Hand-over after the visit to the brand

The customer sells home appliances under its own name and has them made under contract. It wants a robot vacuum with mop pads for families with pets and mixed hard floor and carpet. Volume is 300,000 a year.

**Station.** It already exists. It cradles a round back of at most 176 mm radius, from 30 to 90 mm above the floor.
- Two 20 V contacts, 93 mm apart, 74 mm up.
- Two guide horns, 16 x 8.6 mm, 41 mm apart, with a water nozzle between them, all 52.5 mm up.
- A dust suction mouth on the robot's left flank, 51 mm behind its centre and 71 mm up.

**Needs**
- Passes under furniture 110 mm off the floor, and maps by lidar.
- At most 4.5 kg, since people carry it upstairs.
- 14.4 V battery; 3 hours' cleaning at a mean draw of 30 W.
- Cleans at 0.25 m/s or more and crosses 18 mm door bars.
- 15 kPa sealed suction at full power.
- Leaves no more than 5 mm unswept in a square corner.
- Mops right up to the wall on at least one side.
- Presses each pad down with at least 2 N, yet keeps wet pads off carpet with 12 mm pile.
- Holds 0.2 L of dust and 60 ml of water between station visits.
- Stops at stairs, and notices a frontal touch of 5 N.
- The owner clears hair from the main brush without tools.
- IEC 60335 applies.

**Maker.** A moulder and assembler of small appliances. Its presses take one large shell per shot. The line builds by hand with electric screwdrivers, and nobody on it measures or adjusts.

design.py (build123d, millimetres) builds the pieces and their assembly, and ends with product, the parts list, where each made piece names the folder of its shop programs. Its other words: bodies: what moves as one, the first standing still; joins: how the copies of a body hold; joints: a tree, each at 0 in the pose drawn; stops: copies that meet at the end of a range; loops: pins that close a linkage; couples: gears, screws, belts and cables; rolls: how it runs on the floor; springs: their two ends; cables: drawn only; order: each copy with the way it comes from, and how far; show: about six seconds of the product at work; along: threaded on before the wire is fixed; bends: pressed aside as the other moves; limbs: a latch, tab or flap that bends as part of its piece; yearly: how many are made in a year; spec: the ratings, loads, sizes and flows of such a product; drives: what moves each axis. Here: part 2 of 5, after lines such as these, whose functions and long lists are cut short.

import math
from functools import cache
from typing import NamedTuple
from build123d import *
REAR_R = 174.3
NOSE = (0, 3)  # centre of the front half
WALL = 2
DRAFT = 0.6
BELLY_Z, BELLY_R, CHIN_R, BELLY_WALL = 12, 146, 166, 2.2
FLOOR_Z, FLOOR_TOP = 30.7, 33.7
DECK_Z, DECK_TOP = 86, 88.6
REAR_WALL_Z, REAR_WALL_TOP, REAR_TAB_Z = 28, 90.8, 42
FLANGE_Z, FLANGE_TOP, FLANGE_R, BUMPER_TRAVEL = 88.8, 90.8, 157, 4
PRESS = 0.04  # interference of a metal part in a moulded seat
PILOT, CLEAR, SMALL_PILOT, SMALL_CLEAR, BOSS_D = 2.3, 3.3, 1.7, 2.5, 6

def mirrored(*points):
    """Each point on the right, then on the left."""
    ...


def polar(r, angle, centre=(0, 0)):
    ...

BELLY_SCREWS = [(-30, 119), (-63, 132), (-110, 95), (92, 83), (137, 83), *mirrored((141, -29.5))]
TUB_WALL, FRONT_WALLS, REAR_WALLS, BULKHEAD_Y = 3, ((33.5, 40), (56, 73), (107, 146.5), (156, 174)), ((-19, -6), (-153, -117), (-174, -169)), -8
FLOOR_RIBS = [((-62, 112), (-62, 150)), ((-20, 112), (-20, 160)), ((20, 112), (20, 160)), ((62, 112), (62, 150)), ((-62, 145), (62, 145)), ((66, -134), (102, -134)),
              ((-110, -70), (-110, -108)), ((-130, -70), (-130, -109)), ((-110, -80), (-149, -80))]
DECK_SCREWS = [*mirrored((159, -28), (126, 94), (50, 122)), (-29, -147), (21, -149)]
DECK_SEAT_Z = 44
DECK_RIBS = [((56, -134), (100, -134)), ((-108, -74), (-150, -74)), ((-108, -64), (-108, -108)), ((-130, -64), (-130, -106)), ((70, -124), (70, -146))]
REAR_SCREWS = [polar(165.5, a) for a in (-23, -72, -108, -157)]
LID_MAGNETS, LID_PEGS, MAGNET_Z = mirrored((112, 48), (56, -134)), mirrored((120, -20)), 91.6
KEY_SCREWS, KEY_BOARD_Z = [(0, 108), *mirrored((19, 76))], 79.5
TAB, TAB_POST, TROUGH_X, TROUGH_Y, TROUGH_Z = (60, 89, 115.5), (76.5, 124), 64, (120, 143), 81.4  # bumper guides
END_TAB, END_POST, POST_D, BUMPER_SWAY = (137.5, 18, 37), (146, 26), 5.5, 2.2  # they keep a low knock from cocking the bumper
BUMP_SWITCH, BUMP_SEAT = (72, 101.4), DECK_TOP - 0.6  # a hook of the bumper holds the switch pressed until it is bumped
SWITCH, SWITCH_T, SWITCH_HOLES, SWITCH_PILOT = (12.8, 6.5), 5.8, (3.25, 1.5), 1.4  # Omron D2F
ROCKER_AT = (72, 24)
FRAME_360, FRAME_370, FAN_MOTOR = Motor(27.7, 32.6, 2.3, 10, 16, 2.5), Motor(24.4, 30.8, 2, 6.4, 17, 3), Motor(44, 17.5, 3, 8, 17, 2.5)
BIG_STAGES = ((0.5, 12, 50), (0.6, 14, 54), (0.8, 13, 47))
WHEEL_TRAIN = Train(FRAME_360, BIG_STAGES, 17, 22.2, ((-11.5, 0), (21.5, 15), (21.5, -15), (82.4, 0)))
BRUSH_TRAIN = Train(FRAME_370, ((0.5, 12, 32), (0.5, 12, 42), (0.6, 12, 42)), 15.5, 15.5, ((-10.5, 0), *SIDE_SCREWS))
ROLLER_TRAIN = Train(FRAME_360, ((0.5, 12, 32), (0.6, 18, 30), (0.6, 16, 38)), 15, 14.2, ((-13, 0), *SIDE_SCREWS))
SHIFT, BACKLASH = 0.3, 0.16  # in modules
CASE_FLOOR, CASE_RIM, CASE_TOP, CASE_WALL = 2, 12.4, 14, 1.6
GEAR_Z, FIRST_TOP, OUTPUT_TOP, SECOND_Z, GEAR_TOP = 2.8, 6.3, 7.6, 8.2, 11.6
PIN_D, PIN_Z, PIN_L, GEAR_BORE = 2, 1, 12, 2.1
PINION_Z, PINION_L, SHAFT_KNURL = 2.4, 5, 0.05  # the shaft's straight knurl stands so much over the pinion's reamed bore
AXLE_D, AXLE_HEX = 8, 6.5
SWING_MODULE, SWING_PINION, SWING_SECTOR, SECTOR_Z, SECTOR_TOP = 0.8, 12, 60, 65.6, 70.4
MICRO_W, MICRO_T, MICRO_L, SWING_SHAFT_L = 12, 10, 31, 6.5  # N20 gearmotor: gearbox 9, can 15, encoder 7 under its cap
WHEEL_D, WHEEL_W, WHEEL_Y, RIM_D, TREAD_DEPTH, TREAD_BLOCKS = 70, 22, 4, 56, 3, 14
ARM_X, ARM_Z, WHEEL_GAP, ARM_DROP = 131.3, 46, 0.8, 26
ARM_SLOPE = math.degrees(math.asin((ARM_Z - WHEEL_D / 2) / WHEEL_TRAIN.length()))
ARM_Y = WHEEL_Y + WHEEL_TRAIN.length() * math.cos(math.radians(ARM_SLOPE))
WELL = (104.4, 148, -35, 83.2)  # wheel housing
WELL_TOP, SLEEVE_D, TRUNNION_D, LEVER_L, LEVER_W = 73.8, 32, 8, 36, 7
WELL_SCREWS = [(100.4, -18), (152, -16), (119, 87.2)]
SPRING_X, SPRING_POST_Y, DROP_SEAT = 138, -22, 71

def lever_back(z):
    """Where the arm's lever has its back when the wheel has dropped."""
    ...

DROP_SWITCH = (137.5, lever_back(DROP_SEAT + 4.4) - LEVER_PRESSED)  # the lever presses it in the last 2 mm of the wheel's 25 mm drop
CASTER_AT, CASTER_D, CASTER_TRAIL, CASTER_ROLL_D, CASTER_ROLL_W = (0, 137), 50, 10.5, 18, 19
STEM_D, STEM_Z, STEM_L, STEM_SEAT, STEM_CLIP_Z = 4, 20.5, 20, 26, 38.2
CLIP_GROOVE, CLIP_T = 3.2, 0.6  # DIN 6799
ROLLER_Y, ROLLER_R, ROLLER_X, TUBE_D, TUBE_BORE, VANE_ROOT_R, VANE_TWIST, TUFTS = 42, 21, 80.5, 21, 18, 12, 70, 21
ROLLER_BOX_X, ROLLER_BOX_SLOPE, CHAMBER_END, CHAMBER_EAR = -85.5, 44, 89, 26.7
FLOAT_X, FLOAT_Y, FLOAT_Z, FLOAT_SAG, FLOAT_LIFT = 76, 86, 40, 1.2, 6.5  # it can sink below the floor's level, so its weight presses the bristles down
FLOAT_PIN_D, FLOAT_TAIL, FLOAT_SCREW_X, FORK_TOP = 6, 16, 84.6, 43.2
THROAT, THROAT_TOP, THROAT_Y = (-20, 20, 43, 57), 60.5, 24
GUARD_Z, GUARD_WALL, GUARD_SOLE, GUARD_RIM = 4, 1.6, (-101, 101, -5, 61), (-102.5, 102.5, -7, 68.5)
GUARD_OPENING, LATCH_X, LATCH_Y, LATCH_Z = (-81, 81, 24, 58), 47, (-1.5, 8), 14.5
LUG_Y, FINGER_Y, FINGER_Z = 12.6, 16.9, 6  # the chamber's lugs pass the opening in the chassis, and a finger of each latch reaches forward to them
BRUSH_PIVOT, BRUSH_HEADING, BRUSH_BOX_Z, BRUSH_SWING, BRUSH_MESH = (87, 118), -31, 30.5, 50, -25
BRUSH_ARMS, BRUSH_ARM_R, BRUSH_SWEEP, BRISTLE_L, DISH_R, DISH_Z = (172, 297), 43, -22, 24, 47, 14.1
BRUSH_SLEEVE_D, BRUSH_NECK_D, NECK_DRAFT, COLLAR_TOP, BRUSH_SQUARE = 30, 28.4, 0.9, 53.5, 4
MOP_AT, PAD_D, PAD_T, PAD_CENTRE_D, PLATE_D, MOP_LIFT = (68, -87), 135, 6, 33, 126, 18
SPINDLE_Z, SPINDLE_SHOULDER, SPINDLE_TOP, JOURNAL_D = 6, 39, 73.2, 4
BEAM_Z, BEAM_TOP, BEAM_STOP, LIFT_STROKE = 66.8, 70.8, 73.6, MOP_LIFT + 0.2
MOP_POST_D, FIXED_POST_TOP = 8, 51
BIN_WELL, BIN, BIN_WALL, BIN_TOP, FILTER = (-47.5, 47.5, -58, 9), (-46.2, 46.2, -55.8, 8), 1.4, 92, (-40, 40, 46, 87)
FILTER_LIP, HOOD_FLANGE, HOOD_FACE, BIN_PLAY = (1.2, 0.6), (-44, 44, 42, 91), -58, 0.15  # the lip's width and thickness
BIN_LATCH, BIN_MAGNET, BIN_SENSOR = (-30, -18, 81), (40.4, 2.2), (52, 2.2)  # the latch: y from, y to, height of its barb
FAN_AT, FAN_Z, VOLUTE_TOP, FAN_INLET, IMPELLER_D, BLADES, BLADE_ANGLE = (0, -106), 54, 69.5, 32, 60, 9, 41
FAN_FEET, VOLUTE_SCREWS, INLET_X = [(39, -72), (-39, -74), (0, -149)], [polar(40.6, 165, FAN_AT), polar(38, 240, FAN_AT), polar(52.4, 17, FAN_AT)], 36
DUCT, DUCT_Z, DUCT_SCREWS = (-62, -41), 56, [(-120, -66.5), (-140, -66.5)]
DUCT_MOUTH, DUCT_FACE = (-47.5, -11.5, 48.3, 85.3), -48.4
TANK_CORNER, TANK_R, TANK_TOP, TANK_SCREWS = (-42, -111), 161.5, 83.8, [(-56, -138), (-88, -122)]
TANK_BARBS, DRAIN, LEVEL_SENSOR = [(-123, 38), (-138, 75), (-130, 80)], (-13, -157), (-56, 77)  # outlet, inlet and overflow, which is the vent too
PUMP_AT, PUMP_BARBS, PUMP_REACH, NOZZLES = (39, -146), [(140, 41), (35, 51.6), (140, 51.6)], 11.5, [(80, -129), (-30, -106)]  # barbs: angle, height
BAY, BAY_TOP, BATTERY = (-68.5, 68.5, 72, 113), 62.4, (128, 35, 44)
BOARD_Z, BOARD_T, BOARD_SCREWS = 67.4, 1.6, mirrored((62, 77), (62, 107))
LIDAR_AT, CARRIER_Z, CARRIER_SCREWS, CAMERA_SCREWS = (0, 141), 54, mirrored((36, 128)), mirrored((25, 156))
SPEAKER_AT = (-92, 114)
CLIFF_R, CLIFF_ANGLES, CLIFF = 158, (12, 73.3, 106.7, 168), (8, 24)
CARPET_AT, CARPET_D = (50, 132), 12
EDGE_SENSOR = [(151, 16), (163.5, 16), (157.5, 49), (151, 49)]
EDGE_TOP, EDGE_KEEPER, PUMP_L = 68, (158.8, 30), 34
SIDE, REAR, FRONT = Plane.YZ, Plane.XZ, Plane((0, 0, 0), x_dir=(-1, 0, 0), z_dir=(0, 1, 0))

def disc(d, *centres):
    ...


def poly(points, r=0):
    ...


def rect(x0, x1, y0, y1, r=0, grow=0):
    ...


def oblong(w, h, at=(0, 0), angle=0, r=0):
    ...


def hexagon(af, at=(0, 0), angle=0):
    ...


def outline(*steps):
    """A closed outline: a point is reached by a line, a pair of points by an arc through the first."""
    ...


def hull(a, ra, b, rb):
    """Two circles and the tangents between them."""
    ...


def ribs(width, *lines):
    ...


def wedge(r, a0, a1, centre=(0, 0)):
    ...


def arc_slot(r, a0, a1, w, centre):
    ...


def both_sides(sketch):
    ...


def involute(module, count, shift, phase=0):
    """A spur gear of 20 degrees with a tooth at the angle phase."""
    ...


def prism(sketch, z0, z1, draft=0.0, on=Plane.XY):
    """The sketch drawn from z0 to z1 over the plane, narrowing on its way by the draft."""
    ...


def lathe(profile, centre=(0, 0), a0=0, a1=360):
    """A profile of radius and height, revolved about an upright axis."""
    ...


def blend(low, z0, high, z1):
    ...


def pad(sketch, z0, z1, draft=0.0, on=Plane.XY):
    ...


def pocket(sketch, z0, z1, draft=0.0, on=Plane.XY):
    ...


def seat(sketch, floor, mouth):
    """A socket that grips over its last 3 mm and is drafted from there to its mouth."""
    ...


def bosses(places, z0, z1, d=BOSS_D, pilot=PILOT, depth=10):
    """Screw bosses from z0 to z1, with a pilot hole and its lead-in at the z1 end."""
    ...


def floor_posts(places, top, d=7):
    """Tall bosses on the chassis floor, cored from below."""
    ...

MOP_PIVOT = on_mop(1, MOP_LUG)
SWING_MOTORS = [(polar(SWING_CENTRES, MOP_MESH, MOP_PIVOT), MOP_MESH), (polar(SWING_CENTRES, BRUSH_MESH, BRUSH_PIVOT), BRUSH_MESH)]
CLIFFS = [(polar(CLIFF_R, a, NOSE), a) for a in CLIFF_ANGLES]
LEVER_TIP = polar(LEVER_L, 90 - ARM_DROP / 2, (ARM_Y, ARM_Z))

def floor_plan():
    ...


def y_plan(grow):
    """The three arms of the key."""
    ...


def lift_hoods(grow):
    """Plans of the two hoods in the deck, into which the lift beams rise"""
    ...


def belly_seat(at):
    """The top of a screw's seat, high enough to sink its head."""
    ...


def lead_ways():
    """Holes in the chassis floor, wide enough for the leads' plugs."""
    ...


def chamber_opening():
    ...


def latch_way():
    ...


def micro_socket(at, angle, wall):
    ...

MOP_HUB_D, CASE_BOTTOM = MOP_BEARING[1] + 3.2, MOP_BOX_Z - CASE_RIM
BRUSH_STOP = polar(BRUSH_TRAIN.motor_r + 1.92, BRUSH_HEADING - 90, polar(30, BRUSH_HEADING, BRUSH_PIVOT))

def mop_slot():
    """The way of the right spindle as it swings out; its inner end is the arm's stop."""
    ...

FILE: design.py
@cache
def make_chassis():
    x0, x1, y0, y1 = WELL
    bx0, bx1, by0, by1 = BIN_WELL
    with BuildPart() as chassis:
        pad(floor_plan(), FLOOR_Z, FLOOR_TOP)
        # Outer walls, bulkheads and ribs
        ring_wall = lambda r, a0, a1, centre: arc_slot(r - TUB_WALL / 2, a0, a1, TUB_WALL, centre)
        pad([*(ring_wall(CHIN_R - 0.2, a0, a1, NOSE) for a0, a1 in FRONT_WALLS), *(ring_wall(REAR_R - 3.2, a0, a1, (0, 0)) for a0, a1 in REAR_WALLS)], FLOOR_TOP, DECK_Z - 0.1, DRAFT)
        pad(both_sides(rect(bx1 + 1, x0 + 1, BULKHEAD_Y - 1.2, BULKHEAD_Y + 1.2)), FLOOR_TOP, ARM_Z, DRAFT)
        pad(both_sides(rect(bx1 + 1, x0 - 0.5, BULKHEAD_Y - 1.05, BULKHEAD_Y + 1.05)), ARM_Z, BOARD_Z, DRAFT)
        pad(ribs(1.8, *FLOOR_RIBS), FLOOR_TOP, FLOOR_TOP + 7, DRAFT)
        # Wheel wells, with saddles for the arms
        pad(both_sides(rect(*WELL, 5)), FLOOR_TOP, ARM_Z, DRAFT)
        pocket(both_sides(rect(*WELL, 3, -WALL)), ARM_Z, FLOOR_TOP, DRAFT)
        opening = poly([(x0 + 2.3, y0 + 3.5), (ARM_X + 1.5, y0 + 3.5), (ARM_X + 1.5, -24.5), (x1 - 2.3, -24.5), (x1 - 2.3, y1 - 5.5), (x0 + 2.3, y1 - 5.5)])
        pocket(both_sides([opening, rect(96, x0 + 3, ARM_Y - 8, ARM_Y + 8)]), FLOOR_Z, FLOOR_TOP)
        for side in (1, -1):
            pocket(disc(SLEEVE_D + 0.25, (ARM_Y, ARM_Z)), side * (x0 - 1.5), side * (x0 + 3), on=SIDE)
            pocket(disc(TRUNNION_D + 0.25, (ARM_Y, ARM_Z)), side * (x1 - 3), side * (x1 + 1), on=SIDE)
        bosses(mirrored(*WELL_SCREWS), FLOOR_TOP, ARM_Z, 5.6)
        # Battery bay, with the main board's posts on its roof
        pad(rect(*BAY, 4), FLOOR_TOP, BAY_TOP, DRAFT)
        pocket(rect(*BAY, 2, -WALL), FLOOR_Z, BAY_TOP - WALL, DRAFT)
        bosses(BOARD_SCREWS, BAY_TOP, BOARD_Z, 5, SMALL_PILOT, 5.8)
        pad(ribs(1.6, *(((x, BAY[2] + 1), (x, BAY[2] + 9)) for x in (-30, 0, 30))), BAY_TOP, BOARD_Z, DRAFT)
        # Bin well, notched for the throat, the fan's inlet, the emptying duct and the bin's latch
        pad(rect(*BIN_WELL, 5.5, 2.4) - rect(*BIN_WELL, 3.1), FLOOR_TOP, DECK_Z, DRAFT)
        pocket([rect(THROAT[0] - 3.5, THROAT[1] + 3.5, by1 - 3, by1 + 5)], DECK_Z, THROAT[2] - 3.5, DRAFT)
        pocket(rect(HOOD_FLANGE[0] - 0.7, HOOD_FLANGE[1] + 0.7, by0 - 5, by0 + 3), DECK_Z, HOOD_FLANGE[2] - 0.5, DRAFT)
        foot = (BIN_TOP - FLOOR_TOP) * math.tan(math.radians(DRAFT)) - BIN_PLAY  # guide ribs, which hold the bin against its seal
        guides = [*(rect(x - 1.4, x + 1.4, BIN[3] - foot, by1 + 1.5) for x in (-34, 34)), *both_sides([rect(BIN[1] - foot, bx1 + 1.5, y - 1.4, y + 1.4) for y in (-51.5, -2)])]
        pad(guides, FLOOR_TOP, DECK_Z - 4, DRAFT)
        pocket(rect(bx0 - 5, bx0 + 3, DUCT_MOUTH[0] - 0.6, DUCT_MOUTH[1] + 0.6), DECK_Z, DUCT_MOUTH[2] - 0.3, DRAFT)
        pocket(latch_way(), DECK_Z, BIN_LATCH[2] - 5, DRAFT)
        # Brush chamber's pivot forks
        pad(both_sides(rect(FLOAT_X + 2, FLOAT_X + 5, FLOAT_Y - 6, FLOAT_Y + 6)), FLOOR_TOP, FORK_TOP, DRAFT)
        fork = hull((FLOAT_Y, FLOAT_Z), FLOAT_PIN_D / 2 + 0.1, (FLOAT_Y, FLOAT_Z + 5), FLOAT_PIN_D / 2 + 0.2)
        pocket(fork, FLOAT_X, FLOAT_X + 6, on=SIDE)
        pocket(fork, -FLOAT_X, -FLOAT_X - 6, on=SIDE)
        bosses(mirrored((FLOAT_SCREW_X, FLOAT_Y)), FLOOR_TOP, FORK_TOP)
        # Side brush collar and stop, mop posts, sockets for the swing motors
        pad(disc(BRUSH_SLEEVE_D + 4.2, BRUSH_PIVOT), FLOOR_TOP, COLLAR_TOP - 0.1, DRAFT)
        pocket(disc(BRUSH_SLEEVE_D + 0.25, BRUSH_PIVOT), BRUSH_BOX_Z, COLLAR_TOP, NECK_DRAFT)
        pad(disc(4, BRUSH_STOP), FLOOR_Z, FLOOR_Z - 6, DRAFT)
        pad(disc(12, *mirrored(MOP_PIVOT)), FLOOR_TOP, CASE_BOTTOM)
        for at, top in zip(mirrored(MOP_PIVOT), (SECTOR_TOP + 0.2, FIXED_POST_TOP)):
            bosses([at], CASE_BOTTOM, top, MOP_POST_D)
            pocket(disc(4.6, at), FLOOR_Z, top - 11.5, DRAFT)
        pad([micro_socket(p, a, 1.7) for p, a in SWING_MOTORS], FLOOR_TOP, FLOOR_TOP + 20, DRAFT)
        seat([micro_socket(p, a, -PRESS) for p, a in SWING_MOTORS], FLOOR_TOP, FLOOR_TOP + 20)
        pocket([oblong(4, 4.5, polar(6, a, p), a) for p, a in SWING_MOTORS], FLOOR_TOP + 20, FLOOR_TOP, DRAFT)
        pocket([chamber_opening(), mop_slot(), disc(MOP_HUB_D + 0.2, (-MOP_AT[0], MOP_AT[1]))], FLOOR_Z, FLOOR_TOP)
        # Caster socket, sensor sockets, seats for speaker and pump, drip nozzles and the tank's drain
        pad(disc(9, CASTER_AT), FLOOR_Z, STEM_SEAT, 1)
        pad(disc(9, CASTER_AT), FLOOR_TOP, STEM_CLIP_Z - 0.2, 1)
        pocket(disc(STEM_D + 0.15, CASTER_AT), STEM_SEAT, STEM_CLIP_Z)
        pocket(disc(STEM_D + 1, CASTER_AT), STEM_SEAT, STEM_SEAT + 1, 25)
        pad([*(oblong(CLIFF[0] + 2.6, CLIFF[1] + 2.6, p, a, 2.3) for p, a in CLIFFS), disc(CARPET_D + 2.8, CARPET_AT)], FLOOR_Z, FLOOR_Z - 6, 1)
        seat([*(oblong(CLIFF[0] - 0.1, CLIFF[1], p, a, 1) for p, a in CLIFFS), disc(CARPET_D - 0.15, CARPET_AT)], FLOOR_Z, FLOOR_Z - 6)
        fence = poly(EDGE_SENSOR, 1)
        pad([disc(31, SPEAKER_AT), disc(19, PUMP_AT), Face(fence.outer_wire().offset_2d(1.2))], FLOOR_TOP, FLOOR_TOP + 3)
        pocket([disc(28.2, SPEAKER_AT), disc(15.85, PUMP_AT), fence], FLOOR_TOP + 3, FLOOR_TOP)
        pad(disc(3.4, *NOZZLES, DRAIN), FLOOR_TOP, FLOOR_TOP + 5, 2)
        # Screw bosses and holes
        bosses(DECK_SCREWS, FLOOR_TOP, DECK_SEAT_Z)
        bosses(REAR_SCREWS, FLOOR_TOP, REAR_TAB_Z - 1, depth=8.8)
        for at in BELLY_SCREWS:
            bosses([at], FLOOR_Z, belly_seat(at), depth=8)
        floor_posts(FAN_FEET, FAN_Z - 2)
        floor_posts(CARRIER_SCREWS, CARRIER_Z)
        floor_posts(DUCT_SCREWS, DUCT_Z)
        pad(disc(3.4, *NOZZLES, DRAIN), FLOOR_Z, FLOOR_Z - 1.2, 10)  # drip lips
        pocket(disc(1.3, *NOZZLES, DRAIN), FLOOR_Z - 1.2, FLOOR_TOP + 5)
        pocket([lead_ways(), disc(CLEAR, *TANK_SCREWS), disc(3, *(polar(8, 60 * k, SPEAKER_AT) for k in range(6)))], FLOOR_Z, FLOOR_TOP)
    return chassis.part


def switch_holes(at, way=1):
    """Of a microswitch whose lever faces back, or ahead for way -1."""
    return [(at[0] + side * SWITCH_HOLES[0], at[1] + way * SWITCH_HOLES[1]) for side in (1, -1)]


(BUMP_PEG, BUMP_SCREW), (DROP_PEG, DROP_SCREW) = switch_holes(BUMP_SWITCH), switch_holes(DROP_SWITCH, -1)
BUMPER_POSTS = mirrored(TAB_POST, END_POST)


def switch_mount(pegs, screws, z, under):
    """A peg and a screw's boss for each microswitch that lies at z."""
    pad(disc(1.9, *pegs), z, z + 3, DRAFT)
    pad(disc(4.4, *screws), under, z - 6, DRAFT)
    pocket(disc(SWITCH_PILOT, *screws), z, z - 4.8)


def troughs(grow):
    """Each holds its spring, and is wider where the bumper's finger sways."""
    (y0, y1), half, wide = TROUGH_Y, 3.3 + grow, 3.3 + BUMPER_SWAY + grow
    right = [(half, y0 - grow), (half, y1 - 13 - grow / 4), (wide, y1 - 6 - grow / 4), (wide, y1 + grow)]
    return both_sides(poly([*((TROUGH_X + x, y) for x, y in right), *((TROUGH_X - x, y) for x, y in reversed(right))]))


DECK_LEADS = mirrored((BUMP_SWITCH[0] - 15, BUMP_SWITCH[1] + 5))


@cache
def make_deck():
    with BuildPart() as deck:
        pad(floor_plan(), DECK_Z, DECK_TOP)
        pocket([rect(*BIN_WELL, 3.6, 0.5), rect(HOOD_FLANGE[0] - 1, HOOD_FLANGE[1] + 1, HOOD_BACK - 1, BIN_WELL[2] + 3), latch_way()], DECK_Z, DECK_TOP)
        pad(rect(THROAT[0] - 2.8, THROAT[1] + 2.8, BIN_WELL[3] + 0.5, BIN_WELL[3] + 2.6), DECK_Z, THROAT[3] + 3, DRAFT)  # closes the notch over the bellows
        pad([arc_slot(r, a0, a1, 2, centre) for r, walls, centre in ((CHIN_R - 4.2, FRONT_WALLS[1:], NOSE), (REAR_R - 7.2, REAR_WALLS[1:2], (0, 0))) for a0, a1 in walls], DECK_Z, DECK_Z - 10, DRAFT)
        pad(ribs(1.6, *DECK_RIBS), DECK_Z, DECK_Z - 6, DRAFT)
        pad(disc(11, *DECK_SCREWS), DECK_Z, DECK_SEAT_Z, DRAFT)
        pocket(disc(7.8, *DECK_SCREWS), DECK_TOP, DECK_SEAT_Z + WALL, DRAFT)
        pocket(disc(CLEAR, *DECK_SCREWS), DECK_SEAT_Z, DECK_SEAT_Z + WALL)
        pad(troughs(1.6), DECK_Z, TROUGH_Z - 1.6, DRAFT)
        pocket(troughs(0), DECK_TOP, TROUGH_Z, DRAFT)
        bosses(BUMPER_POSTS, DECK_TOP, FLANGE_TOP + 0.2, POST_D, depth=4.5)
        pad(disc(POST_D, *BUMPER_POSTS), DECK_Z, DECK_Z - 6.5, DRAFT)
        pocket(disc(PILOT, *BUMPER_POSTS), DECK_TOP, DECK_Z - 5)
        pad(y_plan(2), DECK_TOP, DECK_TOP + 3)
        pocket(y_plan(0.3), DECK_Z, DECK_TOP + 3, DRAFT)
        bosses(KEY_SCREWS, DECK_Z, KEY_BOARD_Z + BOARD_T, 5, SMALL_PILOT, 5.8)
        pad(disc(8.6, *LID_MAGNETS), DECK_TOP, MAGNET_Z, 1)
        pocket(disc(6.1, *LID_MAGNETS), MAGNET_Z, MAGNET_Z - 3)
        pocket([oblong(SWITCH[0] + 0.6, SWITCH[1] + 0.6, at) for at in mirrored(BUMP_SWITCH)], DECK_TOP, BUMP_SEAT)
        switch_mount(mirrored(BUMP_PEG), mirrored(BUMP_SCREW), BUMP_SEAT, DECK_Z)
        # Keepers that end just over the swing motors, the brush's sector, the pump and the edge sensor
        pad([oblong(1.6, 6, at) + oblong(6, 1.6, at) for at, _ in SWING_MOTORS], DECK_Z, FLOOR_TOP + MICRO_L + SWING_SHAFT_L + 0.3, DRAFT)
        pad([arc_slot(BRUSH_NECK_D / 2 + 1.7, a - 15, a + 15, 2, BRUSH_PIVOT) for a in (-20, 100, 220)], DECK_Z, SECTOR_TOP + 0.3, DRAFT)
        pad([oblong(1.6, 7, (PUMP_AT[0] + side * 5.5, PUMP_AT[1])) for side in (1, -1)], DECK_Z, FLOOR_TOP + PUMP_L + 0.3, DRAFT)
        pad(oblong(1.9, 7, EDGE_KEEPER), DECK_Z, EDGE_TOP + 0.3, DRAFT)
        pad(lift_hoods(1.3), DECK_TOP, BEAM_STOP + LIFT_STROKE + 1.3, 1)
        pocket(lift_hoods(0), DECK_Z, BEAM_STOP + LIFT_STROKE, 1)
        pocket([disc(3.95, LID_PEGS[0]), Pos(*LID_PEGS[1]) * hull((-1, 0), 1.98, (1, 0), 1.98), *(oblong(11, 6, at, r=2.5) for at in DECK_LEADS), oblong(19, 12.7, ROCKER_AT)], DECK_Z, DECK_TOP)
    return deck.part


# ---- Gearboxes ----
def case_plan(train, inset=0.0):
    return hull((0, 0), train.motor_r - inset, (train.length(), 0), train.output_r - inset)


def case_outline(train):
    return case_plan(train) + disc(5.6, *train.screws)


def pin_places(train):
    return [(x, 0) for x in train.axes()[1:3]]


def motor_mount(motor):
    return [disc(motor.boss + 0.1), disc(motor.thread + 0.3, *motor.holes())]


def gear_case(train):
    """The tray that carries the motor and the gear pins"""
    with BuildPart() as case:
        pad(case_outline(train), CASE_RIM, 0, DRAFT)
        pocket(case_plan(train, CASE_WALL) - disc(4.8, *train.screws), CASE_RIM, CASE_FLOOR, DRAFT)
        pad(disc(5, *pin_places(train)), CASE_FLOOR, GEAR_Z - 0.2)
        pocket(disc(PIN_D - 0.02, *pin_places(train)), GEAR_Z, PIN_Z)
        pocket(disc(SMALL_PILOT, *train.screws), CASE_RIM, CASE_RIM - 6)
        pocket(motor_mount(train.motor), 0, CASE_FLOOR)
    return case.part


def gear_cover(train):
    """The lid of a gear case, located by the two gear pins."""
    with BuildPart() as cover:
        pad(case_outline(train), CASE_RIM, CASE_TOP)
        pad(disc(5, *pin_places(train)), CASE_RIM, GEAR_TOP + 0.2)
        sink = [(0, CASE_RIM), (1.2, CASE_RIM), (1.2, CASE_TOP - 0.9), (2.1, CASE_TOP), (0, CASE_TOP)]
        seat = [(0, GEAR_TOP), (PIN_D / 2 + 0.55, GEAR_TOP), (PIN_D / 2 + 0.03, GEAR_TOP + 0.52), (PIN_D / 2 + 0.03, PIN_Z + PIN_L + 0.1), (0, PIN_Z + PIN_L + 0.1)]
        add([*(lathe(sink, p) for p in train.screws), *(lathe(seat, p) for p in pin_places(train))], mode=Mode.SUBTRACT)
    return cover.part


def bearing_boss(at, od, z0, z1, lip):
    """A boss on the outside of a wall, bored from the inside at z0 for a bearing that ends at z1."""
    way = math.copysign(1, z1 - z0)
    pad(disc(od + 3.2, at), z0, z1 + way * lip, 1)
    r = (od - PRESS) / 2
    bore = [(0, z0), (r + 0.3, z0), (r, z0 + way * 0.4), (r, z1), (r - 1, z1), (r - 1, z1 + way * lip), (0, z1 + way * lip)]
    add(lathe(bore, at), mode=Mode.SUBTRACT)


def journal_cup(at):
    """The plain bearing in a cover for the far end of an output gear."""
    pad(disc(AXLE_D + 2.8, at), CASE_RIM, SECOND_Z + 0.8, 1)
    pocket(disc(AXLE_D + 0.2, at), SECOND_Z, CASE_RIM + 0.6)


def tip_r(module, count):
    return module * (count / 2 + 1 - SHIFT)


def wheel_teeth(module, count):
    return involute(module, count, -SHIFT, 180 + 180 / count)


def web_recess(module, count, hub_d):
    return disc(module * (count - 3.1) - 3.2) - disc(hub_d)


def first_gear(train):
    (m1, _, z1), (m2, z2, _), _ = train.stages
    with BuildPart() as gear:
        pad(wheel_teeth(m1, z1), GEAR_Z, FIRST_TOP)
        pad(involute(m2, z2, SHIFT), FIRST_TOP, GEAR_TOP)
        pocket(web_recess(m1, z1, 5), GEAR_Z, GEAR_Z + 1.6)
        pocket(disc(GEAR_BORE), GEAR_Z, GEAR_TOP)
    return gear.part


def second_gear(train):
    _, (m2, _, z2), (m3, z3, _) = train.stages
    with BuildPart() as gear:
        pad(wheel_teeth(m2, z2), SECOND_Z, GEAR_TOP)
        pad(involute(m3, z3, SHIFT), SECOND_Z, GEAR_Z)
        pocket(web_recess(m2, z2, 5), GEAR_TOP, GEAR_TOP - 1.5)
        pocket(disc(GEAR_BORE), GEAR_Z, GEAR_TOP)
    return gear.part


def output_wheel(train, hub_d):
    module, _, count = train.stages[2]
    pad(wheel_teeth(module, count), GEAR_Z, OUTPUT_TOP)
    pocket(web_recess(module, count, hub_d), OUTPUT_TOP, OUTPUT_TOP - 2.4, 2)


def axle_gear(train, end):
    """An output gear whose axle runs in a 688 bearing and ends in a hexagon"""
    with BuildPart() as gear:
        output_wheel(train, 10.4)
        r = AXLE_D / 2
        add(lathe([(0, -4.4), (r - 0.12, -4.4), (r - 0.05, -4), (r + 0.01, -0.8), (r + 0.01, CASE_FLOOR), (5.1, CASE_FLOOR), (5.2, GEAR_Z), (5.2, OUTPUT_TOP), (5.1, SECOND_Z + 0.6),
                   (r + 0.02, SECOND_Z + 0.6), (r - 0.02, CASE_RIM), (r - 0.4, CASE_RIM + 0.4), (0, CASE_RIM + 0.4)]))
        pad(hexagon(AXLE_HEX - 0.05), end, -4.4, -DRAFT)
        pocket(disc(4), CASE_RIM + 0.4, 0.5, 1)
        pocket(disc(PILOT), end, -1.5)
    return gear.part


def motor_pinion(motor):
    module, count, _ = BIG_STAGES[0]
    with BuildPart() as pinion:
        pad(involute(module, count, SHIFT), 0, PINION_L)
        pocket(disc(motor.shaft), 0, PINION_L)
    return pinion.part


@cache
def make_motor_pinion():
    return motor_pinion(FRAME_360)


@cache
def make_small_motor_pinion():
    return motor_pinion(FRAME_370)


@cache
def make_first_gear():
    return first_gear(WHEEL_TRAIN)


@cache
def make_second_gear():
    return second_gear(WHEEL_TRAIN)


@cache
def make_brush_first_gear():
    return first_gear(BRUSH_TRAIN)


@cache
def make_brush_second_gear():
    return second_gear(BRUSH_TRAIN)


@cache
def make_roller_first_gear():
    return first_gear(ROLLER_TRAIN)


@cache
def make_roller_second_gear():
    return second_gear(ROLLER_TRAIN)


# ---- Drive wheels ----
HUB_SEAT, SLEEVE_END = -14, WELL[0] - 1 - ARM_X


@cache
def make_wheel_gear():
    return axle_gear(WHEEL_TRAIN, HUB_SEAT)


@cache
def make_wheel_case():
    with BuildPart() as case:
        add(gear_case(WHEEL_TRAIN))
        pad(disc(SLEEVE_D + 1.76), 0, SLEEVE_END + 3.4, DRAFT)  # sleeve round the motor, the arm's inner journal
        pad(disc(SLEEVE_D), SLEEVE_END + 3.4, SLEEVE_END)
        pocket(disc(28.8), SLEEVE_END, 0, DRAFT)
        bearing_boss((WHEEL_TRAIN.length(), 0), 16, CASE_FLOOR, -3, 1)
    return case.part


def lever_angle(side):
    return -side * (90 + ARM_SLOPE + ARM_DROP / 2)


def wheel_cover(side):
    tip = polar(LEVER_L, lever_angle(side))
    lever = hull(polar(22, lever_angle(side)), LEVER_W / 2, tip, LEVER_W / 2) + hull(polar(8, lever_angle(side)), 8.5, polar(22, lever_angle(side)), LEVER_W / 2 + 0.1)
    with BuildPart() as cover:
        add(gear_cover(WHEEL_TRAIN))
        journal_cup((WHEEL_TRAIN.length(), 0))
        pad(lever, CASE_RIM, CASE_TOP)  # spring lever and its pin
        pad(lever - case_plan(WHEEL_TRAIN, -0.3), CASE_RIM, CASE_RIM - 2)
        pad(disc(3.6, tip), CASE_RIM - 2, SPRING_X - ARM_X - 3.5, 1)
        pad(disc(TRUNNION_D + 5), CASE_TOP, CASE_TOP + 0.4)
        pad(disc(TRUNNION_D), CASE_TOP, CASE_TOP + 3.6)
        pocket(disc(4), CASE_TOP + 3.6, CASE_TOP, 1)
    return cover.part


@cache
def make_right_wheel_cover():
    return wheel_cover(1)


@cache
def make_left_wheel_cover():
    with BuildPart() as cover:
        add(make_right_wheel_cover())
        mirror(about=Plane.XZ, mode=Mode.REPLACE)
    return cover.part


@cache
def make_wheel_hub():
    inner, outer = -WHEEL_GAP - WHEEL_W, -WHEEL_GAP
    with BuildPart() as hub:
        pad(disc(RIM_D), HUB_SEAT - WALL, outer, DRAFT)
        pad(disc(RIM_D), HUB_SEAT - WALL, inner, DRAFT)
        pocket(disc(RIM_D - 4.4), outer, HUB_SEAT, DRAFT)
        pocket(disc(RIM_D - 4.4), inner, HUB_SEAT - WALL, DRAFT)
        pad(disc(11.4), HUB_SEAT, -4.5, DRAFT)
        pad(disc(24) - disc(21), HUB_SEAT, outer - 0.7, DRAFT)  # labyrinth against hair
        pad([oblong(14.6, 1.3, polar(18.8, 60 * k), 60 * k) for k in range(6)], HUB_SEAT, -8, DRAFT)
        pocket(hexagon(AXLE_HEX), HUB_SEAT, -4.5, -DRAFT)
        pocket(disc(CLEAR), HUB_SEAT, HUB_SEAT - WALL)
    return hub.part


@cache
def make_tyre():
    inner, outer, pitch = -WHEEL_GAP - WHEEL_W, -WHEEL_GAP, 360 / TREAD_BLOCKS
    root_r = WHEEL_D / 2 - TREAD_DEPTH

    def blocks(phase):
        corners = lambda a: [polar(root_r, a - 0.36 * pitch), polar(WHEEL_D / 2, a - 0.28 * pitch), (polar(WHEEL_D / 2, a), polar(WHEEL_D / 2, a + 0.28 * pitch)),
                             polar(root_r, a + 0.36 * pitch), (polar(root_r, a + pitch / 2), polar(root_r, a + 0.64 * pitch))]
        return outline(*(p for k in range(TREAD_BLOCKS) for p in corners(phase + k * pitch)))

    with BuildPart() as tyre:
        pad(blocks(-ARM_SLOPE + 90), inner, outer)  # straight across, so that a door bar's edge falls between two blocks
        pocket(disc(RIM_D), HUB_SEAT - WALL, outer, DRAFT)
        pocket(disc(RIM_D), HUB_SEAT - WALL, inner, DRAFT)
    return tyre.part


def saddle(d):
    """The upper half of a bearing for the arm, flared to lead it in."""
    return hull((ARM_Y, ARM_Z), d / 2 + 0.125, (ARM_Y, ARM_Z - 8), d / 2 + 2.1)


def lever_slot():
    return rect(SPRING_X - 4, WELL[1] - 2.45, lever_back(DROP_SEAT), 2 * ARM_Y - lever_back(WELL_TOP))


def switch_tray(grow):
    return rect(DROP_SWITCH[0] - 7.5 - grow, WELL[1] - 2.45 + grow / 2, DROP_SWITCH[1] - 17 - grow, lever_back(DROP_SEAT) + grow)


@cache
def make_right_wheel_housing():
    x0, x1, _, _ = WELL
    with BuildPart() as housing:
        pad(rect(*WELL, 5), ARM_Z, WELL_TOP, DRAFT)
        pad(disc(8.6, *WELL_SCREWS), ARM_Z, ARM_Z + WALL)
        pocket(rect(*WELL, 3, -WALL), ARM_Z, WELL_TOP - 1.8, DRAFT)
        pocket(disc(CLEAR, *WELL_SCREWS), ARM_Z, ARM_Z + WALL)
        pocket(saddle(SLEEVE_D), x0 - 1.5, x0 + 3, on=SIDE)
        pocket(saddle(TRUNNION_D), x1 - 3, x1 + 1, on=SIDE)
        pad(switch_tray(1.8), WELL_TOP - 1.8, DROP_SEAT - 1.8)
        pocket(switch_tray(0), WELL_TOP, DROP_SEAT)
        pocket(lever_slot(), WELL_TOP, DROP_SEAT - 1.8)  # its ends stop the arm
        pad(disc(4, (SPRING_X, SPRING_POST_Y)), WELL_TOP, DECK_Z - 0.5, DRAFT)  # the deck keeps the spring's hook on it
        pad(ribs(1.8, ((SPRING_X, SPRING_POST_Y), (SPRING_X, WELL[2] + 0.6))), WELL_TOP, LEVER_TIP[1] - 1.5, 1)
        pad(ribs(1.8, ((SPRING_X, SPRING_POST_Y), (SPRING_X, SPRING_POST_Y + 30)), ((x1 - 0.6, SPRING_POST_Y), (x1 - 20, SPRING_POST_Y))), WELL_TOP, LEVER_TIP[1] - 3.4, 1)
        pad(rect(SPRING_X - 5.6, SPRING_X - 4.05, ARM_Y - 9.2, ARM_Y + 10), WELL_TOP, ARM_Z + LEVER_L + 2, DRAFT)  # keeps the other hook on the arm's pin
        switch_mount([DROP_PEG], [DROP_SCREW], DROP_SEAT, DROP_SEAT - 1.8)
    return housing.part


@cache
def make_left_wheel_housing():
    with BuildPart() as housing:
        add(make_right_wheel_housing())
        mirror(about=Plane.YZ, mode=Mode.REPLACE)
    return housing.part


def coil(outer, wire, length):
    with BuildPart() as spring:
        pad(disc(outer) - disc(outer - 2 * wire), 0, length)
    return spring.part


SPRING_ENDS = (SPRING_POST_Y + 2, LEVER_TIP[0] - 1.8)
WHEEL_SPRING = (5.8, 0.8, SPRING_ENDS[1] - SPRING_ENDS[0])  # outer, wire, fitted length
BUMPER_SPRING = (5.6, 0.4, TROUGH_Y[1] - 2.6 - TROUGH_Y[0])
MOP_SPRING = (5.6, 0.45, BEAM_Z + 0.8 - SPINDLE_SHOULDER)


@cache
def make_wheel_spring():
    return coil(*WHEEL_SPRING)


@cache
def make_bumper_spring():
    return coil(*BUMPER_SPRING)


@cache
def make_mop_spring():
    return coil(*MOP_SPRING)


# ---- Caster ----
CASTER_AXLE = (-CASTER_TRAIL, CASTER_ROLL_D / 2)


def caster_dome(inset):
    r = CASTER_D / 2 - inset
    return lathe([(0, 6.4 + inset), ((0.6 * r, 8.3 + inset), (r - 2.2, 12.6 + inset)), ((r - 0.7, 14.4 + 0.8 * inset), (r - 0.1, 16.6 + 0.6 * inset)), (r, 19.5), (0, 19.5)], a0=90, a1=450)


def caster_slot(grow):
    return rect(-CASTER_ROLL_W / 2 - 0.3, CASTER_ROLL_W / 2 + 0.3, -CASTER_TRAIL - 9.7, -CASTER_TRAIL + 9.7, 2 + grow, grow)


@cache
def make_caster_body():
    with BuildPart() as body:
        add(caster_dome(0))
        add(caster_dome(1.7), mode=Mode.SUBTRACT)
        add(prism([caster_slot(2.1)], 5, STEM_Z, DRAFT) & (caster_dome(0.5) + prism(disc(CASTER_D - 1), 18, STEM_Z)))
        add(prism(disc(8), 7.4, STEM_SEAT - 0.1, DRAFT))
        pad(disc(7, CASTER_AXLE), -13, 13, on=SIDE)
        pocket(caster_slot(0.1), 4, STEM_Z - 1.7, DRAFT)
        add(Pos(Z=STEM_Z) * make_caster_stem(), mode=Mode.SUBTRACT)
        pocket(disc(2.94, CASTER_AXLE), -CASTER_D / 2, CASTER_D / 2, on=SIDE)
    return body.part


@cache
def make_caster_roller():
    r, w = CASTER_ROLL_D / 2, CASTER_ROLL_W / 2
    with BuildPart() as roller:
        add(lathe([(1.66, -w), (r - 2.2, -w), ((r, 0), (r - 2.2, w)), (1.66, w), (1.56, 0)]))
        for way in (1, -1):
            pocket(disc(10.8) - disc(6), way * w, way * 1, 1)
    return roller.part


STEM_GROOVE, STEM_ANCHOR = STEM_CLIP_Z - STEM_Z, (1.5, 3)  # grooves for the clip and for the plastic that is moulded round it


@cache
def make_caster_stem():
    r = STEM_D / 2
    with BuildPart() as stem:
        add(lathe([(0, 0), (r - 0.3, 0), (r, 0.3), (r, STEM_L - 0.3), (r - 0.3, STEM_L), (0, STEM_L)]))
        for z0, z1 in (STEM_ANCHOR, (STEM_GROOVE, STEM_GROOVE + CLIP_T + 0.05)):
            pocket(disc(STEM_D + 1) - disc(CLIP_GROOVE), z0, z1)
    return stem.part


# ---- Roller and its chamber ----
ROLLER_AXIS = (ROLLER_Y, ROLLER_R)
CHAMBER_EARS = [(ROLLER_Y + way * CHAMBER_EAR, ROLLER_R) for way in (1, -1)]
CASE_EARS = [(ROLLER_TRAIN.length() + x, -y) for x, y in (polar(way * CHAMBER_EAR, ROLLER_BOX_SLOPE) for way in (1, -1))]
CAP_W, CAP_X = 13, (81, 92)
ARM_UNDERSIDE = [(65, ROLLER_R), (71.8, ROLLER_R), (82, FLOOR_TOP + 1.8), (FLOAT_Y + FLOAT_TAIL, FLOOR_TOP + 1.8)]  # its tail stops the lift
FOOT_X, FOOT_UNDERSIDE = 62, [(19, ROLLER_R), (17, ROLLER_R), (13.2, FLOOR_TOP + 1.6), (9, FLOOR_TOP + 1.6)]  # it lands on the chassis floor when the robot is lifted
FRONT_LEDGE = (67.8, 25)  # for the guard's two front catches
COMB = [(4 * k, 43 - abs(k)) for k in range(-4, 5)]
LATCH_LEGS = (LATCH_X - 12.5, LATCH_X - 4.1)  # outer faces of the fixed and the free leg


def hood(grow, draft_r):
    return hull(ROLLER_AXIS, ROLLER_R + 1.5 + grow, (ROLLER_Y, -29), ROLLER_R + 1.5 + grow + draft_r)


def chamber_room(grow):
    """The roller's room and the throat above it."""
    ends = prism(rect(ROLLER_BOX_X + WALL, CHAMBER_END - WALL, 0, 80, grow=grow), GUARD_Z + GUARD_WALL, 50, DRAFT)
    barrel = ends & prism(hood(grow, 0.6), -100, 100, on=SIDE)
    return barrel + prism(rect(THROAT[0] - 2, THROAT[1] + 2, THROAT_Y + WALL + 0.05, 46, grow=grow), ROLLER_R + 2, THROAT_TOP - WALL + grow, DRAFT)


def chamber_notches():
    """The guard's ramp, and the slots for the gearbox's boss and the bearing cap."""
    cap = poly([(ROLLER_Y + way * (CAP_W / 2 + play), z) for way, play, z in ((-1, 0.4, 0), (1, 0.4, 0), (1, 0.1, ROLLER_R + CAP_W / 2 + 0.1), (-1, 0.1, ROLLER_R + CAP_W / 2 + 0.1))])
    return [prism(poly([(58, 0), (58, 4), (66.2, BELLY_Z + 0.1), (70, BELLY_Z + 0.1), (70, 0)]), -100, 100, on=SIDE),
            prism(hull(ROLLER_AXIS, 9.9, (ROLLER_Y, 0), 10.2), ROLLER_BOX_X - 1, ROLLER_BOX_X + 3, on=SIDE), prism(cap, CHAMBER_END - 3, CHAMBER_END + 1, on=SIDE)]


@cache
def make_brush_chamber():
    arm = poly([*ARM_UNDERSIDE, (FLOAT_Y + FLOAT_TAIL - 0.2, FLOAT_Z + 1), (FLOAT_Y + 2, FLOAT_Z + 9.5), (FLOAT_Y - 8, FLOAT_Z + 9.5), (66, FLOAT_Z + 4), (48, FLOAT_Z + 4), (48, 38)])
    foot = poly([*FOOT_UNDERSIDE, (9.1, FLOOR_TOP + 3.6), (17, FLOOR_TOP + 3.7), (27, FLOOR_TOP + 6)])
    with BuildPart() as chamber:
        add(chamber_room(WALL))
        skirt = rect(ROLLER_BOX_X + 0.15, CHAMBER_END - 0.15, ROLLER_Y - ROLLER_R - 3.5, ROLLER_Y + ROLLER_R + 3.5)
        add(prism(rect(-100, 100, 0, 80), GUARD_Z, LATCH_Z - WALL) - prism(skirt, LATCH_Z - WALL, GUARD_Z, DRAFT), mode=Mode.SUBTRACT)
        for profile, x, t in ((arm, FLOAT_X, 3.4), (arm, -FLOAT_X, 3.4), (foot, FOOT_X, 2.6)):
            add(prism(profile, -100, 100, on=SIDE) & prism(oblong(t, 220, (x, 0)), ROLLER_R, 50, DRAFT))
        for side in (1, -1):
            pad(disc(FLOAT_PIN_D, (FLOAT_Y, FLOAT_Z)), side * FLOAT_X, side * (FLOAT_X + 5.4), on=SIDE)
        pad(disc(BOSS_D, *CHAMBER_EARS), ROLLER_BOX_X, ROLLER_BOX_X + 10.5, on=SIDE)
        pad(both_sides(rect(LATCH_LEGS[1] + 0.25, LATCH_X + 3, LUG_Y, 19)), LATCH_Z - WALL, LATCH_Z)  # lugs for the guard's latches
        gusset = poly([(LUG_Y + 0.3, LATCH_Z), (19.2, LATCH_Z), (19.2, LATCH_Z + 7), (LUG_Y + 0.4, LATCH_Z + 1)])
        add([s & prism(gusset, -60, 60, on=SIDE) for s in prism(both_sides(rect(LATCH_X - 1, LATCH_X + 0.6, -5, 25)), LATCH_Z, 25, DRAFT)])
        pad(both_sides(rect(LATCH_X - 6, LATCH_X + 6, 64, FRONT_LEDGE[0])), FRONT_LEDGE[1] - WALL, FRONT_LEDGE[1])
        add(chamber_room(0), mode=Mode.SUBTRACT)
        pad([oblong(1.5, 3, p) for p in COMB], THROAT_TOP - WALL, 2 * ROLLER_R + 0.6, DRAFT)
        pocket(rect(*THROAT, 2), -THROAT_Y + 2, -THROAT_Y - 3, on=REAR)
        add(chamber_notches(), mode=Mode.SUBTRACT)
        pocket(disc(PILOT, *CHAMBER_EARS), ROLLER_BOX_X, ROLLER_BOX_X + 8.7, on=SIDE)
    return chamber.part


@cache
def make_roller_case():
    with BuildPart() as case:
        add(gear_case(ROLLER_TRAIN))
        pad([hull(p, 3.8, (ROLLER_TRAIN.length(), 0), 6) - case_plan(ROLLER_TRAIN, 1) for p in CASE_EARS], 0, CASE_FLOOR)
        pocket(disc(CLEAR, *CASE_EARS), 0, CASE_FLOOR)
        bearing_boss((ROLLER_TRAIN.length(), 0), 16, CASE_FLOOR, -3, 1)
    return case.part


@cache
def make_roller_cover():
    with BuildPart() as cover:
        add(gear_cover(ROLLER_TRAIN))
        journal_cup((ROLLER_TRAIN.length(), 0))
    return cover.part


@cache
def make_roller_gear():
    return axle_gear(ROLLER_TRAIN, -10.5)


PLUG_FLANGE, PLUG_L = 1.5, 10
TUBE_X = ROLLER_X - PLUG_FLANGE


@cache
def make_roller_tube():
    with BuildPart() as tube:
        pad(disc(TUBE_D) - disc(TUBE_BORE), -TUBE_X, TUBE_X)
    return tube.part


def roller_plug():
    pad(disc(2 * VANE_ROOT_R + 2), 0, PLUG_FLANGE)
    pad(disc(TUBE_BORE - 0.06), PLUG_FLANGE, PLUG_L, DRAFT)
    pocket(disc(TUBE_BORE - 3.2), PLUG_L, PLUG_FLANGE + 0.3, DRAFT)


@cache
def make_drive_plug():
    with BuildPart() as plug:
        roller_plug()
        pad(disc(11), PLUG_FLANGE, 8, DRAFT)
        pocket(hexagon(AXLE_HEX + 0.1), 6.4, 0, -DRAFT)
    return plug.part


@cache
def make_idler_plug():
    with BuildPart() as plug:
        roller_plug()
        pad(disc(5.4), 0, -1.5)
        add(lathe([(0, -1.5), (2.01, -1.5), (2.01, -5.5), (1.6, -5.9), (0, -5.9)]))
    return plug.part


@cache
def make_bearing_cap():
    length = CAP_X[1] - CAP_X[0]
    with BuildPart() as cap:
        pad(oblong(CAP_W, CAP_W, r=2.5), 0, length, DRAFT)
        add(lathe([(0, 0), (4.9, 0), (4.55, 0.5), (4.5, 2.2), (4.5, 5), (3.7, 5), (3.6, length - 1.6), (0, length - 1.6)]), mode=Mode.SUBTRACT)
    return cap.part

def vane_section():
    steps = []
    for a in (0, 90, 180, 270):
        tip = ROLLER_R - 0.6 if a % 180 else ROLLER_R - 2.5
        steps += [polar(VANE_ROOT_R, a - 5), polar(tip, a + 3), polar(tip, a + 6.5), polar(VANE_ROOT_R, a + 5), (polar(VANE_ROOT_R, a + 45), polar(VANE_ROOT_R, a + 85))]
    return outline(*steps)


@cache
def make_roller_vanes():
    with BuildPart() as vanes:
        add(Solid.extrude_linear_with_rotation(vane_section(), (0, 0, 0), (0, 0, TUBE_X), VANE_TWIST))
        mirror(about=Plane.XY)
        pocket(disc(TUBE_D + 0.06), -TUBE_X, TUBE_X)
    return vanes.part


@cache
def make_bristle_row():
    """Tufts on a V-shaped strip, leaning to the middle."""
    pitch, tufts = (TUBE_X - 4) / TUFTS, []
    for k in range(-TUFTS, TUFTS + 1):
        z, angle = k * pitch, 45 + VANE_TWIST * abs(k) * pitch / TUBE_X
        lean = -math.copysign(min(abs(k), 7) * 0.9, k)
        foot, tip = (Plane((*polar(r, angle), h), x_dir=(0, 0, 1), z_dir=(*polar(1, angle), 0)) for r, h in ((VANE_ROOT_R - 0.6, z), (ROLLER_R - 0.1, z + lean)))
        tufts.append(Solid.make_loft([(plane.location * oblong(w, h)).outer_wire() for plane, w, h in ((foot, 4.5, 3), (tip, 2.3, 3.4))], ruled=True))
    with BuildPart() as row:
        add(tufts)
        pocket(disc(2 * VANE_ROOT_R), -ROLLER_X, ROLLER_X)
    return row.part


GUARD_FLOOR = GUARD_Z + GUARD_WALL


def latch_windows():
    return both_sides(rect(LATCH_LEGS[0] + 1.35, LATCH_X + 11, LATCH_Y[0] - 1, LATCH_Y[1] + 1))


def latch_profile():
    """A U spring: a fingertip in the window presses its free leg inward."""
    (fixed, free), arch = LATCH_LEGS, LATCH_Z + 1.9
    centre, r = ((fixed + free) / 2 + 0.05, arch), (free - fixed) / 2 - 0.05
    return outline((fixed - 0.05, GUARD_FLOOR), polar(r, 180, centre), (polar(r, 90, centre), polar(r, 0, centre)), (free - 0.1, GUARD_Z + 1), (free - 1.3, GUARD_Z + 1),
                   polar(r - 1.4, 0, centre), (polar(r - 1.4, 90, centre), polar(r - 1.4, 180, centre)), (fixed + 1.35, GUARD_FLOOR))


def latch_fingers():
    """They carry the barbs."""
    free = LATCH_LEGS[1]
    profile = poly([(free - 1.55, FINGER_Z), (free - 0.15, FINGER_Z), (free, LATCH_Z), (free + 1, LATCH_Z), (free + 1, LATCH_Z + 0.4), (free - 0.6, LATCH_Z + 3.4), (free - 1.4, LATCH_Z + 3.4)])
    return [s & prism(rect(-60, 60, LATCH_Y[1] - 0.4, FINGER_Y), FINGER_Z, 25, 1) for s in prism(both_sides(profile), -20, 20, on=REAR)]


def finger_slits():
    """For the mould's pins under the barbs"""
    return both_sides(rect(LATCH_LEGS[1] - 1.55, LATCH_LEGS[1] + 1.2, LATCH_Y[1] - 0.4, FINGER_Y))


def as_wide_as_latch(profile):
    return [s & prism(rect(-60, 60, *LATCH_Y), GUARD_Z + 1, 25, DRAFT) for s in prism(both_sides(profile), -20, 20, on=REAR)]


def catch_windows(top):
    return prism(both_sides(rect(LATCH_X - 5.4, LATCH_X + 5.4, FRONT_LEDGE[0] - 2.6, FRONT_LEDGE[0] + 0.35)), GUARD_Z, top, DRAFT)


@cache
def make_brush_guard():
    (x0, x1, y0, y1), (u0, u1, v0, v1) = GUARD_SOLE, GUARD_RIM
    with BuildPart() as guard:
        add(blend(rect(*GUARD_SOLE, 3), GUARD_Z, rect(*GUARD_RIM, 3), BELLY_Z))
        add(blend(rect(x0 + 1.3, x1 - 1.3, y0 + 1.2, y1 - 0.8, 1.6), GUARD_FLOOR, rect(u0 + 1.6, u1 - 1.6, v0 + 1.6, v1 - 2.3, 1.6), BELLY_Z), mode=Mode.SUBTRACT)
        y, z = FRONT_LEDGE  # the front catches have a ramp, and let go once the latches are open
        catch = poly([(y, BELLY_Z), (y, z), (y - 0.7, z + 0.6), (y - 0.7, z + 1), (y + 0.5, z + 3.2), (y + 1.3, z + 3.2), (y + 1.5, BELLY_Z)])
        heel = poly([(y - 2, BELLY_Z - 2.6), (y + 1.5, BELLY_Z), (y + 1.45, BELLY_Z + 2.5), (y - 0.9, BELLY_Z + 2.5), (y - 1, BELLY_Z)])
        for profile, half in ((catch, 5), (heel, 7.6)):
            add([s & prism(profile, -60, 60, on=SIDE) for s in prism(both_sides(rect(LATCH_X - half, LATCH_X + half, 60, 75)), GUARD_FLOOR, 30, DRAFT)])
        add(catch_windows(z), mode=Mode.SUBTRACT)
        nest = [rect(-36, 36, 15.6, 17.1), *both_sides(rect(58, 72, 15.6, 17.1)), rect(CHAMBER_END + 0.25, CHAMBER_END + 1.75, 19, 32), rect(ROLLER_BOX_X - 1.75, ROLLER_BOX_X - 0.25, 12, 26)]
        pad(nest, GUARD_FLOOR, BELLY_Z, DRAFT)  # they nest round the chamber
        pad(rect(CHAMBER_END - 1.8, CHAMBER_END - 0.2, ROLLER_Y - 6, ROLLER_Y + 6), GUARD_FLOOR, ROLLER_R - CAP_W / 2, DRAFT)  # holds the bearing cap up
        pad(rect(CAP_X[1] + 0.1, CAP_X[1] + 1.9, ROLLER_Y - 6, ROLLER_Y + 6), GUARD_FLOOR, ROLLER_R, DRAFT)
        pocket([rect(*GUARD_OPENING, 1.5), *latch_windows(), *finger_slits()], GUARD_Z, GUARD_FLOOR)
        add([*as_wide_as_latch(latch_profile()), *latch_fingers()])
        pocket(disc(2, *mirrored((98, 56), (94.5, 58.5))), GUARD_Z, GUARD_Z + 0.6)
        pocket([oblong(10, 6, (x, 3.5), r=1) for x in (-68, 0, 68)], GUARD_Z, GUARD_Z + 0.5)
        pocket(both_sides(rect(86, 91, 22, 58, 2)), GUARD_Z, GUARD_Z + 0.5)
    return guard.part


BELLOWS_FOLDS, BELLOWS_Y, BELLOWS_LIP = 3, (BIN_WELL[3] + 2.6, THROAT_Y - 1.2), BIN[3] - 0.4


def bellows_tube(inside):
    """A collar whose lip presses on the bin, folds 3 deep with walls of 0.8 in 40 Shore A, and a flange on the throat."""
    (y0, y1), steps = BELLOWS_Y, 2 * BELLOWS_FOLDS
    folds = [(y0 + (y1 - y0) * k / steps, 3.4 + 3 * (k % 2) - 1.6 * inside) for k in range(steps + 1)]
    stations = [(BELLOWS_LIP, 3.4 - 1.6 * inside), *folds, (THROAT_Y + 0.3, 3.4 - 2.4 * inside)]
    return Solid.make_loft([(FRONT.offset(y).location * rect(*THROAT, 1 + grow, grow)).outer_wire() for y, grow in stations], ruled=True)


@cache
def make_bellows():
    with BuildPart() as bellows:
        add(bellows_tube(0))
        add(bellows_tube(1), mode=Mode.SUBTRACT)
    return bellows.part


# ---- Side brush ----
BRUSH_END, BRUSH_TOP = (BRUSH_TRAIN.length(), 0), BRUSH_BOX_Z - SECTOR_TOP
BUSH_Z, BRUSH_SEAT = (CASE_RIM, CASE_RIM + 4), 23  # in the arm's frame, which looks down
BRUSH_HUB_TOP, NECK_BARB_Z = BRUSH_BOX_Z - 17.7, COLLAR_TOP + 2.5


def arm_seam():
    return disc(0.8, *(polar(BRUSH_TRAIN.output_r, way * 73, BRUSH_END) for way in (1, -1)))


def neck_windows(reach=BRUSH_NECK_D / 2 + 1):
    """For the barbs of the swing lever"""
    window = rect(-2.6, 2.6, BRUSH_BOX_Z - NECK_BARB_Z, BRUSH_BOX_Z - COLLAR_TOP - 0.2)
    return [prism(window, way * 12.3, way * reach, on=REAR) for way in (1, -1)]


@cache
def make_brush_case():
    collar = BRUSH_BOX_Z - COLLAR_TOP
    with BuildPart() as case:
        add(gear_case(BRUSH_TRAIN))
        pad(disc(BRUSH_SLEEVE_D), 0, collar, NECK_DRAFT)  # the arm's journal round the motor, and the neck for its lever and sector
        pad(disc(BRUSH_NECK_D), collar, collar - 2.8)
        pad(disc(BRUSH_NECK_D), collar - 2.8, BRUSH_TOP, NECK_DRAFT)
        add(lathe([(BRUSH_NECK_D / 2 - 0.55, BRUSH_TOP), (BRUSH_NECK_D / 2, BRUSH_TOP + 1), (BRUSH_NECK_D / 2, BRUSH_TOP)]), mode=Mode.SUBTRACT)  # lead-in
        pocket(disc(25.6), BRUSH_TOP, 0, DRAFT)
        pocket(rect(-16, -11, -2.2, 2.2), BRUSH_TOP, collar, DRAFT)
        add(neck_windows(), mode=Mode.SUBTRACT)
        pad(disc(9, BRUSH_END), CASE_FLOOR, GEAR_Z - 0.2)
        pocket(disc(6.15, BRUSH_END), GEAR_Z, 0)
        pocket(arm_seam(), 0, CASE_RIM, DRAFT)
    return case.part


@cache
def make_brush_cover():
    with BuildPart() as cover:
        add(gear_cover(BRUSH_TRAIN))
        bearing_boss(BRUSH_END, 9, *BUSH_Z, 0.9)
        pocket(arm_seam(), CASE_RIM, CASE_TOP)
    return cover.part


@cache
def make_brush_gear():
    with BuildPart() as gear:
        output_wheel(BRUSH_TRAIN, 8)
        pad(disc(8), OUTPUT_TOP, BUSH_Z[0] - 0.2, DRAFT)
        add(lathe([(0, 0.2), (2.7, 0.2), (3, 0.5), (3.02, BUSH_Z[0] - 0.2), (2.97, BUSH_Z[1] + 1), (2.87, BUSH_Z[1] + 1.3), (0, BUSH_Z[1] + 1.3)]))
        pad(oblong(BRUSH_SQUARE - 0.1, BRUSH_SQUARE - 0.1), BRUSH_SEAT - 1.6, BUSH_Z[1] + 1.3, -DRAFT)
        pocket(disc(3), 0.2, 12.4, 1)
        pocket(disc(SMALL_PILOT), BRUSH_SEAT, BRUSH_SEAT - 8)
    return gear.part


BRUSH_CAP_Z, BRUSH_CAP_D, ARM_TIP_Z, TUFT_TILT = 4, 10, 2.2, 10


def brush_cone(lift):
    """The cone that the arms follow down to the floor, and all above it."""
    return lathe([(0, 9 + lift), (11, 9 + lift), ((24, 5.6 + lift), (39, ARM_TIP_Z + lift)), (80, ARM_TIP_Z + lift), (80, 30), (0, 30)], a0=54, a1=414)


def brush_arm_plan(angle):
    side = lambda w: [polar(r, angle + BRUSH_SWEEP * t + math.degrees(w * k / r)) for r, t, k in ((9, -1, 1.3), (26, -0.25, 0.85), (BRUSH_ARM_R, 0, 1))]
    a, b = side(2), side(-2)
    return outline(a[0], (a[1], a[2]), b[2], (b[1], b[0]))


@cache
def make_bristle_tuft():
    """A bundle of nylon bristles along x, its root at the origin, bent as it lies on the floor."""
    knee = (ARM_TIP_Z - 0.65) / math.sin(math.radians(TUFT_TILT))
    middle = [(-4, 0), (knee, 0), polar(20, TUFT_TILT, (knee, 0))]
    with BuildPart() as tuft:
        strands = [p for k in range(-2, 3) for p in ((BRISTLE_L, 1.5 * k - 0.45), (BRISTLE_L, 1.5 * k + 0.45), (0.45 * BRISTLE_L, 0.75 * k + 0.38))][:-1]
        pad(poly([(-3, 0.8), (-3, -0.8), (0, -0.8), *strands, (0, 0.8)]), -1, 5)
        add(prism(poly([*((x, z - 0.6) for x, z in middle), *((x, z + 0.6) for x, z in reversed(middle))]), -5, 5, on=REAR), mode=Mode.INTERSECT)
    return tuft.part


TUFT_PLACES = [Rot(Z=a) * Pos(BRUSH_ARM_R, 0, ARM_TIP_Z) * Rot(Y=TUFT_TILT) for a in BRUSH_ARMS]


def brush_arms():
    return [s & (brush_cone(-1.4) - brush_cone(1.4)) for s in prism([brush_arm_plan(a) for a in BRUSH_ARMS], 0, 14)]


BRUSH_FLANGE, BRUSH_HUB_HEX = (BRUSH_BOX_Z - BRUSH_SEAT, BRUSH_BOX_Z - BRUSH_SEAT + 1.6), 13


@cache
def make_brush_hub():
    """The hard core of the side brush, which takes the square drive and the screw"""
    with BuildPart() as hub:
        pad(hexagon(BRUSH_HUB_HEX), *BRUSH_FLANGE)
        pad(disc(9.2), BRUSH_FLANGE[1], BRUSH_HUB_TOP, 1)
        pocket(oblong(BRUSH_SQUARE, BRUSH_SQUARE, angle=BRUSH_HEADING), BRUSH_FLANGE[1], BRUSH_HUB_TOP, -DRAFT)
        pocket(disc(SMALL_CLEAR), *BRUSH_FLANGE)
    return hub.part


@cache
def make_side_brush():
    with BuildPart() as brush:
        add(lathe([(0, BRUSH_CAP_Z + 0.8), (6.4, BRUSH_CAP_Z + 0.8), ((10.8, 7.6), (13, BRUSH_HUB_TOP)), (0, BRUSH_HUB_TOP)], a0=54, a1=414))
        add(brush_arms())
        add(lathe([(0, BRUSH_HUB_TOP), (0, BRUSH_FLANGE[1]), (8.6, BRUSH_FLANGE[1]), (10.8, BRUSH_HUB_TOP)]), mode=Mode.SUBTRACT)
        pocket(hexagon(BRUSH_HUB_HEX), *BRUSH_FLANGE)
        pocket(disc(7.4), BRUSH_CAP_Z, BRUSH_FLANGE[0])
        add([place * make_bristle_tuft() for place in TUFT_PLACES], mode=Mode.SUBTRACT)
    return brush.part


@cache
def make_brush_cap():
    with BuildPart() as cap:
        add(lathe([(0, -0.7), ((2.6, -0.55), (BRUSH_CAP_D / 2, -0.15)), (BRUSH_CAP_D / 2, 0.8), (3.85, 0.8), (3.85, 2.8), (3.6, 3.2), (2.6, 3.2), (2.6, 1.2), (0, 1.2)]))
    return cap.part


# ---- Swing drives ----
def sector_plan(swing, hub_d):
    """Teeth over the swing, with a gap on the line to the pinion, which is x."""
    teeth = involute(SWING_MODULE, SWING_SECTOR, -SHIFT, 180 / SWING_SECTOR)
    step = 360 / SWING_SECTOR
    return (teeth & wedge(30, -step * (math.ceil(swing / step) + 1), 2 * step)) + disc(hub_d)
